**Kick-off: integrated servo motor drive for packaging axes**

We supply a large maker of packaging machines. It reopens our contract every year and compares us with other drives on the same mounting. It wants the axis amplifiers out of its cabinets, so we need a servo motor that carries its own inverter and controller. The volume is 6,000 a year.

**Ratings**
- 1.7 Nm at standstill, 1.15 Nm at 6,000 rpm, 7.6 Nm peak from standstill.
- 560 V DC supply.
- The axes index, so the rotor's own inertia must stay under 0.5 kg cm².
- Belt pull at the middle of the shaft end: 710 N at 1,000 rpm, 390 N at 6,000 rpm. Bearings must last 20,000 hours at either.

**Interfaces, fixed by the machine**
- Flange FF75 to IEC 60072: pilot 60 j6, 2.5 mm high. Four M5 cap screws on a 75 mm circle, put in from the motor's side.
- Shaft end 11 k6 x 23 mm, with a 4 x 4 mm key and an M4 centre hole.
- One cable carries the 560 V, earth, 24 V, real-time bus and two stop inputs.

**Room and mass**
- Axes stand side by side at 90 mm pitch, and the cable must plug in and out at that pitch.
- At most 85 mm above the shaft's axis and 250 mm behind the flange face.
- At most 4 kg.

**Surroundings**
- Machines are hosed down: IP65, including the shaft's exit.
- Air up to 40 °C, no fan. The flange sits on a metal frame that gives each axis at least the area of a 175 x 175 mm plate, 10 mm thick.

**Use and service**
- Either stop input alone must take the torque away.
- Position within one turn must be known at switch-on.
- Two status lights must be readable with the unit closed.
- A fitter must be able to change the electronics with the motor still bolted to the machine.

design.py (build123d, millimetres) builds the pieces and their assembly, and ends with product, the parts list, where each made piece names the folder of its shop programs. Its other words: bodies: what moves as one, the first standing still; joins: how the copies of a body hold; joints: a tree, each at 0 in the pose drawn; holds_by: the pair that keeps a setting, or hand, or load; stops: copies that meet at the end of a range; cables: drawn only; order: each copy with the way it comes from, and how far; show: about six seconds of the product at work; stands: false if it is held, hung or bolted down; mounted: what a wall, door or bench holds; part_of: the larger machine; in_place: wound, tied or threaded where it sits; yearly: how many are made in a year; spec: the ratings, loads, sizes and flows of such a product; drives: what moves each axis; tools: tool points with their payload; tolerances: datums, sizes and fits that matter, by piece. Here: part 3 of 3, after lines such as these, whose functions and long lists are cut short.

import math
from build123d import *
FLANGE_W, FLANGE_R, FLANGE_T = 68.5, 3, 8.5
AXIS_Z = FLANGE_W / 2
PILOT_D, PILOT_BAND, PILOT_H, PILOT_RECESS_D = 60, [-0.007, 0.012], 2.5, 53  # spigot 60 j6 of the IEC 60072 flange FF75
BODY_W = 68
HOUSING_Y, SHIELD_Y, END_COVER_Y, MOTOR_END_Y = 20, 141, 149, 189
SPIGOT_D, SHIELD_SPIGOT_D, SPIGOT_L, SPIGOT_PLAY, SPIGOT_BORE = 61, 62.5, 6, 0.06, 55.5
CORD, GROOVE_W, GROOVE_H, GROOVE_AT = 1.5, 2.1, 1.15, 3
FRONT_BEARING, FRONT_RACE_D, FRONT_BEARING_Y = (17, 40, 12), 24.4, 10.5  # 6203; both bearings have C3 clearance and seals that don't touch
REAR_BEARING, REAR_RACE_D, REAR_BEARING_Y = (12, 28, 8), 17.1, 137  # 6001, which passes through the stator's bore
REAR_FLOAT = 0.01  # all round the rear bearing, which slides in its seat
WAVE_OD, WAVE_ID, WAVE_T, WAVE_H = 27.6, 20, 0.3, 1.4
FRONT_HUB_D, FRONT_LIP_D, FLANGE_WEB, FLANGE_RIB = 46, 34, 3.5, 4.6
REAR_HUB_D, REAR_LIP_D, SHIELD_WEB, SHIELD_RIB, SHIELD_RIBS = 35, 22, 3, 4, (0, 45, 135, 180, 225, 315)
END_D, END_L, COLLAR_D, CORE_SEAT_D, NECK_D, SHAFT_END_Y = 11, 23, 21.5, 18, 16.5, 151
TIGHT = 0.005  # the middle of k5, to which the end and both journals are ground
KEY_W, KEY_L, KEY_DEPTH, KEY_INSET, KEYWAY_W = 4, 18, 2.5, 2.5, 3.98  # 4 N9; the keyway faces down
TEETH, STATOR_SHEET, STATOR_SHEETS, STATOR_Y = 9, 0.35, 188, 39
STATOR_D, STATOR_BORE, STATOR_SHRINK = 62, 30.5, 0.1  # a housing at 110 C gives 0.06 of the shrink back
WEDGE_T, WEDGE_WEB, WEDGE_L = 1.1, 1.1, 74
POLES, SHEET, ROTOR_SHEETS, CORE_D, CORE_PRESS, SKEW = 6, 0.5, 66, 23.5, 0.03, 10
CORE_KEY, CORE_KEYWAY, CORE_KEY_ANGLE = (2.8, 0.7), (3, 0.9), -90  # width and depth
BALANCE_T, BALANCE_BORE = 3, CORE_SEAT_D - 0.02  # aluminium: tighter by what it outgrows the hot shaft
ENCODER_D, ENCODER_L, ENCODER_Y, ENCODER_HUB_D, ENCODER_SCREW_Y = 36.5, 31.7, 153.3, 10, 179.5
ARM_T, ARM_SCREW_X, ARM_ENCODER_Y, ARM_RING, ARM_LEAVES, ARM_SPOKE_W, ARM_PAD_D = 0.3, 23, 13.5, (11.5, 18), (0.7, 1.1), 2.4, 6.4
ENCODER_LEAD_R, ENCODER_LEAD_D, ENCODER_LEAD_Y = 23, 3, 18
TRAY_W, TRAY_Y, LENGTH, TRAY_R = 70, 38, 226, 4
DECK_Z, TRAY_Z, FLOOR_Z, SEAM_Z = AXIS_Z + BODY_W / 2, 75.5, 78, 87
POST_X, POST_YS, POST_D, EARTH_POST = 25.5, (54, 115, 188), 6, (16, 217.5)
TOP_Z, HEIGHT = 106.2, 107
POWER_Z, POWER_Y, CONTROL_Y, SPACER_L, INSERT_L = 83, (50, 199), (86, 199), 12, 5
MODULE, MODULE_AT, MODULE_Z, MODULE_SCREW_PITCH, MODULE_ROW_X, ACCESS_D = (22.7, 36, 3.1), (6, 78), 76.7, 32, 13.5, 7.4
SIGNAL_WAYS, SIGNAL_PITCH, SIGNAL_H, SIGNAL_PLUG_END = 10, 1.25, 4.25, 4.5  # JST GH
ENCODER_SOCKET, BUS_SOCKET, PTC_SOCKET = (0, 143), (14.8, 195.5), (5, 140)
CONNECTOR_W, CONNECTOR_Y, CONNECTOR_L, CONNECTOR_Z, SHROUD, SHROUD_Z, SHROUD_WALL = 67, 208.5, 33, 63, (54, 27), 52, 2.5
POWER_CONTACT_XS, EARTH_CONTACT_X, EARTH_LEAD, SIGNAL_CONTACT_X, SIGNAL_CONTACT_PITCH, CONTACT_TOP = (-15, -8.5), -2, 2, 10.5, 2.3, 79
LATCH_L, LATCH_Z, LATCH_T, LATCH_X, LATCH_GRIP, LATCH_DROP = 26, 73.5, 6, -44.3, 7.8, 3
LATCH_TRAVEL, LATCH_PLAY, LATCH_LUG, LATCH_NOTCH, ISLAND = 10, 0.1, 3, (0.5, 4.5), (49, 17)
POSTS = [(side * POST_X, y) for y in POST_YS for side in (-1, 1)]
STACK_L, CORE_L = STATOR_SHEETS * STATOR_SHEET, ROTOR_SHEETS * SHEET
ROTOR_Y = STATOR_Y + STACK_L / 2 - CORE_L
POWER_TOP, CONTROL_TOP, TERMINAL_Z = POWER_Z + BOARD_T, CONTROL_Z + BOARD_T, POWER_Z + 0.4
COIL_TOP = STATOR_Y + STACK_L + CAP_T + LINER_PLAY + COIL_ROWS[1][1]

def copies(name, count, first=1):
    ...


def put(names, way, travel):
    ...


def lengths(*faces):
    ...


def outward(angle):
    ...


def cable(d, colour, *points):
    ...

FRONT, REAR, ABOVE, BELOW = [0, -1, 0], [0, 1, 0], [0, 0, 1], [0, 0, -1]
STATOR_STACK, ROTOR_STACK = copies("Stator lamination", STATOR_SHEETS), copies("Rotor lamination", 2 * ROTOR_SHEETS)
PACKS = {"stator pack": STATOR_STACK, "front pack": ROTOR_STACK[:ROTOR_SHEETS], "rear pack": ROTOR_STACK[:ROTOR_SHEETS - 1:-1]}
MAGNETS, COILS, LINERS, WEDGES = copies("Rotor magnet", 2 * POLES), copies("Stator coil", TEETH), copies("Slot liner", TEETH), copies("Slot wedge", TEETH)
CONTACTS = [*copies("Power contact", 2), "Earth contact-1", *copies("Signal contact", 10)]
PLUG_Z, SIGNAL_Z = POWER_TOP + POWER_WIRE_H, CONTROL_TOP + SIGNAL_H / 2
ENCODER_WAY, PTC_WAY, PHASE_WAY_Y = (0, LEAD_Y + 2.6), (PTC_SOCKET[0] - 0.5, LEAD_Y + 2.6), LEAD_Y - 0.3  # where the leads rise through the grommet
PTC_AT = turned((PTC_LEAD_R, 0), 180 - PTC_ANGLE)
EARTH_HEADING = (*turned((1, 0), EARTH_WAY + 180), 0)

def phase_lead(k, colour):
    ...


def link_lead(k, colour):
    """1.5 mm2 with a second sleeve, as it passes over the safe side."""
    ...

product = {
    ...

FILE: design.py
    "joins": [
        *[[name, "Shaft-1", "press"] for name in ["Front bearing inner ring-1", "Rear bearing inner ring-1", *copies("Balancing ring", 2), *ROTOR_STACK]],
        ["Parallel key-1", "Shaft-1", "press"],  # tapped into its N9 keyway, and kept there by the customer's hub
        *[[name, f"Balancing ring-{k // POLES + 1}", "glue"] for k, name in enumerate(MAGNETS)],
        *[["Rotor bandage-1", name, "glue"] for name in MAGNETS],
        # the sheets are stacked to length on a mandrel, and baked into packs by their bonding varnish
        *[[a, b, "glue"] for pack in PACKS.values() for a, b in zip(pack, pack[1:])],
        *[[name, "Motor housing-1", "press"] for name in STATOR_STACK],  # a shrink fit: the stator drops into the housing at 180 C
        # impregnating resin
        ["Stator insulator-1", STATOR_STACK[0], "glue"], ["Stator insulator-2", STATOR_STACK[-1], "glue"], ["Winding thermistor-1", COILS[1], "glue"],
        *[[liner, other, "glue"] for others in (COILS, WEDGES) for liner, other in zip(LINERS, others)],
        *[[name, "Interconnect board-1", "solder"] for name in COILS],
        ["Shaft seal-1", "Flange-1", "press"], ["Shield grommet-1", "Rear shield-1", "snap"],
        ["Front bearing outer ring-1", "Flange-1", "press"],  # a transition fit; shoulder and circlip hold it
        ["Bore circlip-1", "Flange-1", "snap"], ["Shaft circlip-1", "Shaft-1", "snap"], ["Window-1", "Cover-1", "snap"],
        *[[name, "Power board-1", "solder"] for name in ("Power module-1", "Phase socket-1", "DC link socket-1", "Thermistor socket-1", "Board header-1")],
        *[[name, "Control board-1", "solder"] for name in ("Processor-1", "Encoder socket-1", "Bus socket-1", "Board socket-1")],
        *[[f"{name} plug-1", f"{name} socket-1", "press"] for name in ("Phase", "DC link", "Thermistor", "Encoder", "Bus")],  # pushed on, and held by their latches
        ["Board socket-1", "Board header-1", "press"],  # pushed on as the control board goes down
        ["Insulating sheet-1", "Control board-1", "glue"],  # self-adhesive
    ],
    "joints": [
        {"name": "shaft", "type": "hinge", "on": "stator", "moves": "rotor", "at": [0, FRONT_BEARING_Y + FRONT_BEARING[2] / 2, AXIS_Z], "axis": REAR},
        {"name": "latch", "type": "slide", "on": "stator", "moves": "latch", "at": [0, CONNECTOR_Y, LATCH_Z - LATCH_T / 2], "axis": [1, 0, 0], "range": [0, LATCH_TRAVEL],
         "holds_by": ["Connector latch-1", "Hybrid connector-1"]},  # by the connector's own detent, which isn't drawn
    ],
    "stops": [{"joint": "latch", "at": at, "between": ["Connector latch-1", "Hybrid connector-1"]} for at in (0, LATCH_TRAVEL)],
    # 1.7 Nm is the lasting torque at standstill; it falls to 1.15 Nm at 6,000 rpm
    "drives": [{"joint": "shaft", "by": ["Stator coil-1", "Rotor magnet-1"], "rated": 1.7, "peak": 7.6, "speed": 36000, "brake": False}],
    "tools": [{"on": "Shaft-1", "at": [0, -END_L / 2, AXIS_Z], "payload_kg": 39.8}],
    # Rails. DC link: 560 V from the cabinet's supply, 1.5 A mean and 11.8 A peak, power contacts -> DC link plug -> fuse -> link capacitor with its clamp -> power module.
    #   24 V, 0.3 A: signal contacts -> bus plug -> control board, which makes 12 V from it, and from that the encoder's 9 V and its own 3.3 V.
    #   Gate drive and the live side's 5 V: 15 V, 66 mA at most, made on the power board from the regulated 12 V, across reinforced insulation.
    # Safe torque off has two channels: input A alone feeds the optocouplers of the high sides, input B those of the low sides. With either one off, the bridge makes no field.
    # Motor: power module -> phase plug -> leads U, V, W (0.75 mm2, 2.5 A at standstill, 11.8 A peak) -> interconnect board -> coils in star. No brake, no fan.
    # Encoder (supply, sine, cosine, data) -> encoder plug -> control board. Winding thermistor -> thermistor plug -> the power board's live side.
    #   Shunts, link voltage and temperatures -> converter -> optocouplers -> board header -> processor.
    # Real-time bus in and out, and both stop inputs: signal contacts -> bus plug.
    # Earth: earth contact -> earth terminal on the tray -> the tray's bare foot, screwed onto the housing's bare top; a second stud on the flange.
    "cables": [
        *[phase_lead(k, colour) for k, colour in enumerate(("black", "brown", "grey"))],
        *[link_lead(k, colour) for k, colour in enumerate(("red", "black"))],
        cable(1.8, "#9acd32", ((EARTH_CONTACT_X, CONNECTOR_Y, CONTACT_TOP), ABOVE),
              ((EARTH_CONTACT_X + 5.7 * EARTH_HEADING[0], CONNECTOR_Y + 5.7 * EARTH_HEADING[1], TERMINAL_Z + 1.65), EARTH_HEADING),
              ((EARTH_POST[0] - 11 * EARTH_HEADING[0], EARTH_POST[1] - 11 * EARTH_HEADING[1], TERMINAL_Z + 1.65), EARTH_HEADING)),
        cable(2.6, "grey", ((SIGNAL_CONTACT_X, CONNECTOR_Y, CONTACT_TOP), ABOVE), ((BUS_SOCKET[0], CONNECTOR_Y, SIGNAL_Z - 8.5), ABOVE),
              ((BUS_SOCKET[0], BUS_SOCKET[1] + SIGNAL_PLUG_END, SIGNAL_Z), FRONT)),
        cable(ENCODER_LEAD_D, "black", ((0, ENCODER_Y + ENCODER_LEAD_Y, AXIS_Z + ENCODER_LEAD_R), FRONT), ((0, ENCODER_WAY[1] + 9.5, AXIS_Z + ENCODER_LEAD_R), FRONT),
              ((*ENCODER_WAY, AXIS_Z + ENCODER_LEAD_R + 9.5), ABOVE), ((*ENCODER_WAY, SIGNAL_Z - 10.2), ABOVE), ((ENCODER_WAY[0], ENCODER_SOCKET[1] - SIGNAL_PLUG_END, SIGNAL_Z), REAR)),
        cable(1.4, "blue", ((PTC_AT[0], COIL_TOP + 1.6, AXIS_Z + PTC_AT[1]), REAR), ((PTC_AT[0], PTC_WAY[1] - 9, AXIS_Z + PTC_AT[1]), REAR),
              ((PTC_AT[0] - 6, PTC_WAY[1], AXIS_Z + PTC_AT[1] + 7), (-0.65, 0, 0.76)), ((*PTC_WAY, DECK_Z - 2), ABOVE), ((*PTC_WAY, POWER_TOP - 4.5), ABOVE),
              ((PTC_SOCKET[0], PTC_SOCKET[1] - SIGNAL_PLUG_END, POWER_TOP + SIGNAL_H / 2), REAR)),
    ],
    "order": [
        {"put": ["Motor housing-1"]},
        *[{"group": name, "steps": [{"put": pack[:1]}, *[put(sheet, REAR, 5) for sheet in pack[1:]]]} for name, pack in PACKS.items()],
        {"group": "stator", "steps": [
            {"put": ["@stator pack"]}, put(LINERS, REAR, STACK_L + 5), put("Stator insulator-1", FRONT, 15), put("Stator insulator-2", REAR, 15),
            {"put": COILS, "in_place": "wound"}, put(WEDGES, REAR, WEDGE_L + 10), put("Winding thermistor-1", REAR, 10), put("Interconnect board-1", REAR, 10)]},
        put("@stator", REAR, 120),  # its leads have their plugs on, and are led out through the housing's slot from the open rear
        {"group": "rotor", "steps": [
            {"put": ["Shaft-1"]}, put("Balancing ring-1", REAR, 120), put("@front pack", REAR, 120), put("@rear pack", REAR, 90), put("Balancing ring-2", REAR, 60),
            put(["Rear bearing inner ring-1", "Rear bearing outer ring-1"], REAR, 20),  # pressed by its inner ring, with the shaft's collar on the anvil
            *[put(name, outward(CORE_KEY_ANGLE + (-1) ** (k // POLES) * (360 / POLES * k - SKEW / 2)), 10) for k, name in enumerate(MAGNETS)],
            {"put": ["Rotor bandage-1"], "in_place": "wound"}]},
        {"group": "front", "steps": [
            {"put": ["Flange-1"]}, put(["Front bearing inner ring-1", "Front bearing outer ring-1"], FRONT, 30), put("Bore circlip-1", FRONT, 20),
            put("Spigot O-ring-1", REAR, 10), put("@rotor", REAR, 55), put("Shaft circlip-1", FRONT, 40)]},
        put("@front", FRONT, 140), put(copies("Flange screw", 4), FRONT, 35),
        {"group": "shield", "steps": [{"put": ["Rear shield-1"]}, put("Shield O-ring-1", FRONT, 10), put("Spigot O-ring-2", REAR, 10), put("Wave spring washer-1", FRONT, 15)]},
        # the encoder's ready-made lead is first laid through the shield's slot and the housing's; it plugs into the encoder
        put("@shield", REAR, 25), put(copies("Shield screw, thread lock", 4), REAR, 20), put("Shield grommet-1", REAR, 10),
        {"group": "encoder", "steps": [{"put": ["Encoder body-1", "Encoder hub-1"]}, put("Torque arm-1", FRONT, 12), put(copies("Arm screw, thread lock", 2), FRONT, 12)]},
        put("@encoder", REAR, 15), put("Encoder screw, thread lock-1", REAR, 50), put(copies("Arm foot screw, thread lock", 2), REAR, 40),
        put("Encoder cover-1", REAR, 40), put(copies("Encoder cover screw, thread lock", 4), REAR, 45), put("Shaft seal-1", FRONT, 35),
        # the motor is now complete; its three plugs pass through this grommet, the tray and the boards' slots
        put("Lead grommet-1", ABOVE, 10), put("Tray-1", ABOVE, 15), put(copies("Tray screw washer", 6), ABOVE, 20), put(copies("Tray screw, thread lock", 6), ABOVE, 25),
        {"group": "connector", "steps": [{"put": ["Hybrid connector-1", "Connector latch-1", *CONTACTS]}, put("Connector gasket-1", ABOVE, 10)]},
        put("@connector", BELOW, 10), put(copies("Connector screw", 4), ABOVE, 20), *[put(name, ABOVE, 12) for name in ("Terminal washer-1", "Earth terminal-1", "Earth screw-1")],
        {"group": "power stage", "steps": [
            {"put": ["Power board-1"]}, put(["Phase socket-1", "DC link socket-1", "Thermistor socket-1", "Board header-1"], ABOVE, 10),
            put("Insulating spacer-1", ABOVE, 10), put("Spacer screw-1", BELOW, 12), put("Power module-1", BELOW, 10)]},
        # the module is soldered in a jig with the tray's heights of seat and posts, and set in a film of thermal paste, which isn't drawn
        put("@power stage", ABOVE, 15), put(copies("Module washer", 2), ABOVE, 20), put(copies("Module screw, thread lock", 2), ABOVE, 25), put(copies("Standoff", 4), ABOVE, 15),
        put(copies("Board screw, thread lock", 2), ABOVE, 12), {"put": ["Phase plug-1", "DC link plug-1"], "path": [[0, 7.3, 0], [0, 0, 12]]}, put("Thermistor plug-1", FRONT, 6),
        {"group": "controller", "steps": [
            {"put": ["Control board-1"]}, put(["Processor-1", "Encoder socket-1", "Bus socket-1"], ABOVE, 10), put(["Board socket-1", "Insulating sheet-1"], BELOW, 10)]},
        put("@controller", ABOVE, 10), put(copies("Board screw, thread lock", 5, 3), ABOVE, 12),
        put("Encoder plug-1", FRONT, 6), put("Bus plug-1", REAR, 6), put("Thermal pad-1", ABOVE, 10), put("Cover gasket-1", ABOVE, 25),
        {"group": "lid", "steps": [{"put": ["Cover-1"]}, put("Window gasket-1", ABOVE, 10), put("Window-1", ABOVE, 12)]},
        put("@lid", ABOVE, 25), put(copies("Cover screw washer", 4), ABOVE, 15), put([*copies("Short cover screw, thread lock", 4), *copies("Long cover screw", 2)], ABOVE, 30),
        *[put(name, ABOVE, 20) for name in ("Earth stud-1", "Toothed washer-1", "Earth nut-1", "Earth washer-1", "Spring washer-1", "Earth nut-2")],
        put("Parallel key-1", BELOW, 8),
    ],
    "show": [{"move": {"latch": LATCH_TRAVEL}, "seconds": 0.7}, *[{"move": {"shaft": 120 * k}, "seconds": 0.6} for k in (1, 2, 3)],
             {"move": {"shaft": 1440}, "seconds": 2, "steady": True}, {"move": {"shaft": 0}, "seconds": 1.5}],
    # the mounting face's fits; the seats that keep both bearings and the stator on one axis; the fits that carry torque or seal; the lengths from the front bearing to wave spring and encoder
    "tolerances": {
        "Flange": {"general": "ISO 2768-mK", "datums": [[0, -FLANGE_W / 2 + 2, 0], [PILOT_D / 2, 0, -1]],
                   "features": [{"at": [PILOT_D / 2, 0, -1], "size": PILOT_BAND, "ra": 1.6}, {"at": [FRONT_BEARING[1] / 2, 0, FRONT_BEARING_Y + 6], "size": "JS6", "position": 0.03, "ra": 0.8},
                                {"at": [(SPIGOT_D - SPIGOT_PLAY) / 2, 0, HOUSING_Y + 1], "size": "js7", "position": 0.03},
                                *lengths((FRONT_LIP_D / 2 + 1, 0, FRONT_BEARING_Y + FRONT_BEARING[2]), (0, BODY_W / 2 - 1.5, HOUSING_Y))]},

        "Motor housing": {"general": "ISO 2768-mK", "datums": [[0, BODY_W / 2 - 2, 0], [SPIGOT_D / 2, 0, 5]],
                          "features": [*[{"at": [d / 2, 0, y - HOUSING_Y], "size": size, "position": 0.03}
                                         for d, y, size in ((SPIGOT_D, STATOR_Y - 9, "H7"), (STATOR_D, STATOR_Y + 9, "H6"), (SHIELD_SPIGOT_D, SHIELD_Y - 5, "H7"))],
                                       *lengths((0, BODY_W / 2 - 1, SHIELD_Y - HOUSING_Y))]},
        "Rear shield": {"general": "ISO 2768-mK", "datums": [[0, 2 - BODY_W / 2, 0], [(SHIELD_SPIGOT_D - SPIGOT_PLAY) / 2, 0, -1]],
                        "features": [{"at": [(SHIELD_SPIGOT_D - SPIGOT_PLAY) / 2, 0, -1], "size": "js7"}, {"at": [REAR_BEARING[1] / 2 + REAR_FLOAT, 0, 0], "size": "JS6", "position": 0.03, "ra": 0.8},
                                     {"at": [(SPIGOT_D - SPIGOT_PLAY) / 2, 0, END_COVER_Y - SHIELD_Y + 1], "size": "js8"},
                                     *lengths((REAR_LIP_D / 2 + 1, 0, REAR_BEARING_Y + REAR_BEARING[2] + WAVE_H - SHIELD_Y), (ARM_SCREW_X - 2.5, 0, ENCODER_Y - ARM_T - SHIELD_Y))]},
        "Encoder cover": {"general": "ISO 2768-mK", "datums": [[0, 2 - BODY_W / 2, 0]], "features": [{"at": [SPIGOT_D / 2, 0, GROOVE_AT], "size": "H8", "ra": 1.6}]},
        "Shaft": {"general": "ISO 2768-mK", "datums": [[COLLAR_D / 2 - 1, 0, FRONT_BEARING_Y + FRONT_BEARING[2]], [(FRONT_BEARING[0] + TIGHT) / 2, 0, FRONT_BEARING_Y + 6]],
                  "features": [*[{"at": [d / 2, 0, y], "size": "js5", "ra": 0.4} for d, y in ((END_D + TIGHT, -9), (FRONT_BEARING[0] + TIGHT, FRONT_BEARING_Y + 6),
                                                                                              (CORE_SEAT_D + CORE_PRESS, ROTOR_Y + CORE_L), (REAR_BEARING[0] + TIGHT, REAR_BEARING_Y + 5))],
                               *lengths((NECK_D / 2 - 1, 0, REAR_BEARING_Y), (REAR_BEARING[0] / 2 - 1, 0, SHAFT_END_Y)),
                               {"at": [0, 1 - END_D / 2, KEY_INSET - END_L], "size": [-0.01, 0.02]},  # the keyway's width, 4 N9; then its flanks about the axis
                               *[{"at": [x, 1 - END_D / 2, KEY_INSET + KEY_L / 2 - END_L], "place": 0.02} for x in (-KEYWAY_W / 2, KEYWAY_W / 2)]]},
        "Balancing ring": {"general": "ISO 2768-mK", "features": [{"at": [BALANCE_BORE / 2, 0, BALANCE_T / 2], "size": "JS7"}]},
        "Tray": {"general": "ISO 2768-mK", "datums": [[0, MODULE_AT[1], DECK_Z]], "features": lengths((*MODULE_AT, MODULE_Z), *[(x + 2.2, y, POWER_Z) for x, y in POSTS])},
    },
    "stands": False, "mounted": ["Flange-1"], "part_of": "packaging machine",
    "spec": {"size": [LENGTH + END_L, None, HEIGHT], "grams": 3400,
             "volts": 560, "watts": 720, "ip": 65, "rpm": 6000, "mates": [["Flange-1", "PCD 75"]],
             "loads": [{"joint": "shaft", "newton_metres": 7.6}, {"on": "Shaft-1", "newtons": 710, "way": BELOW, "at": [0, -END_L / 2, AXIS_Z + END_D / 2]}]},
}
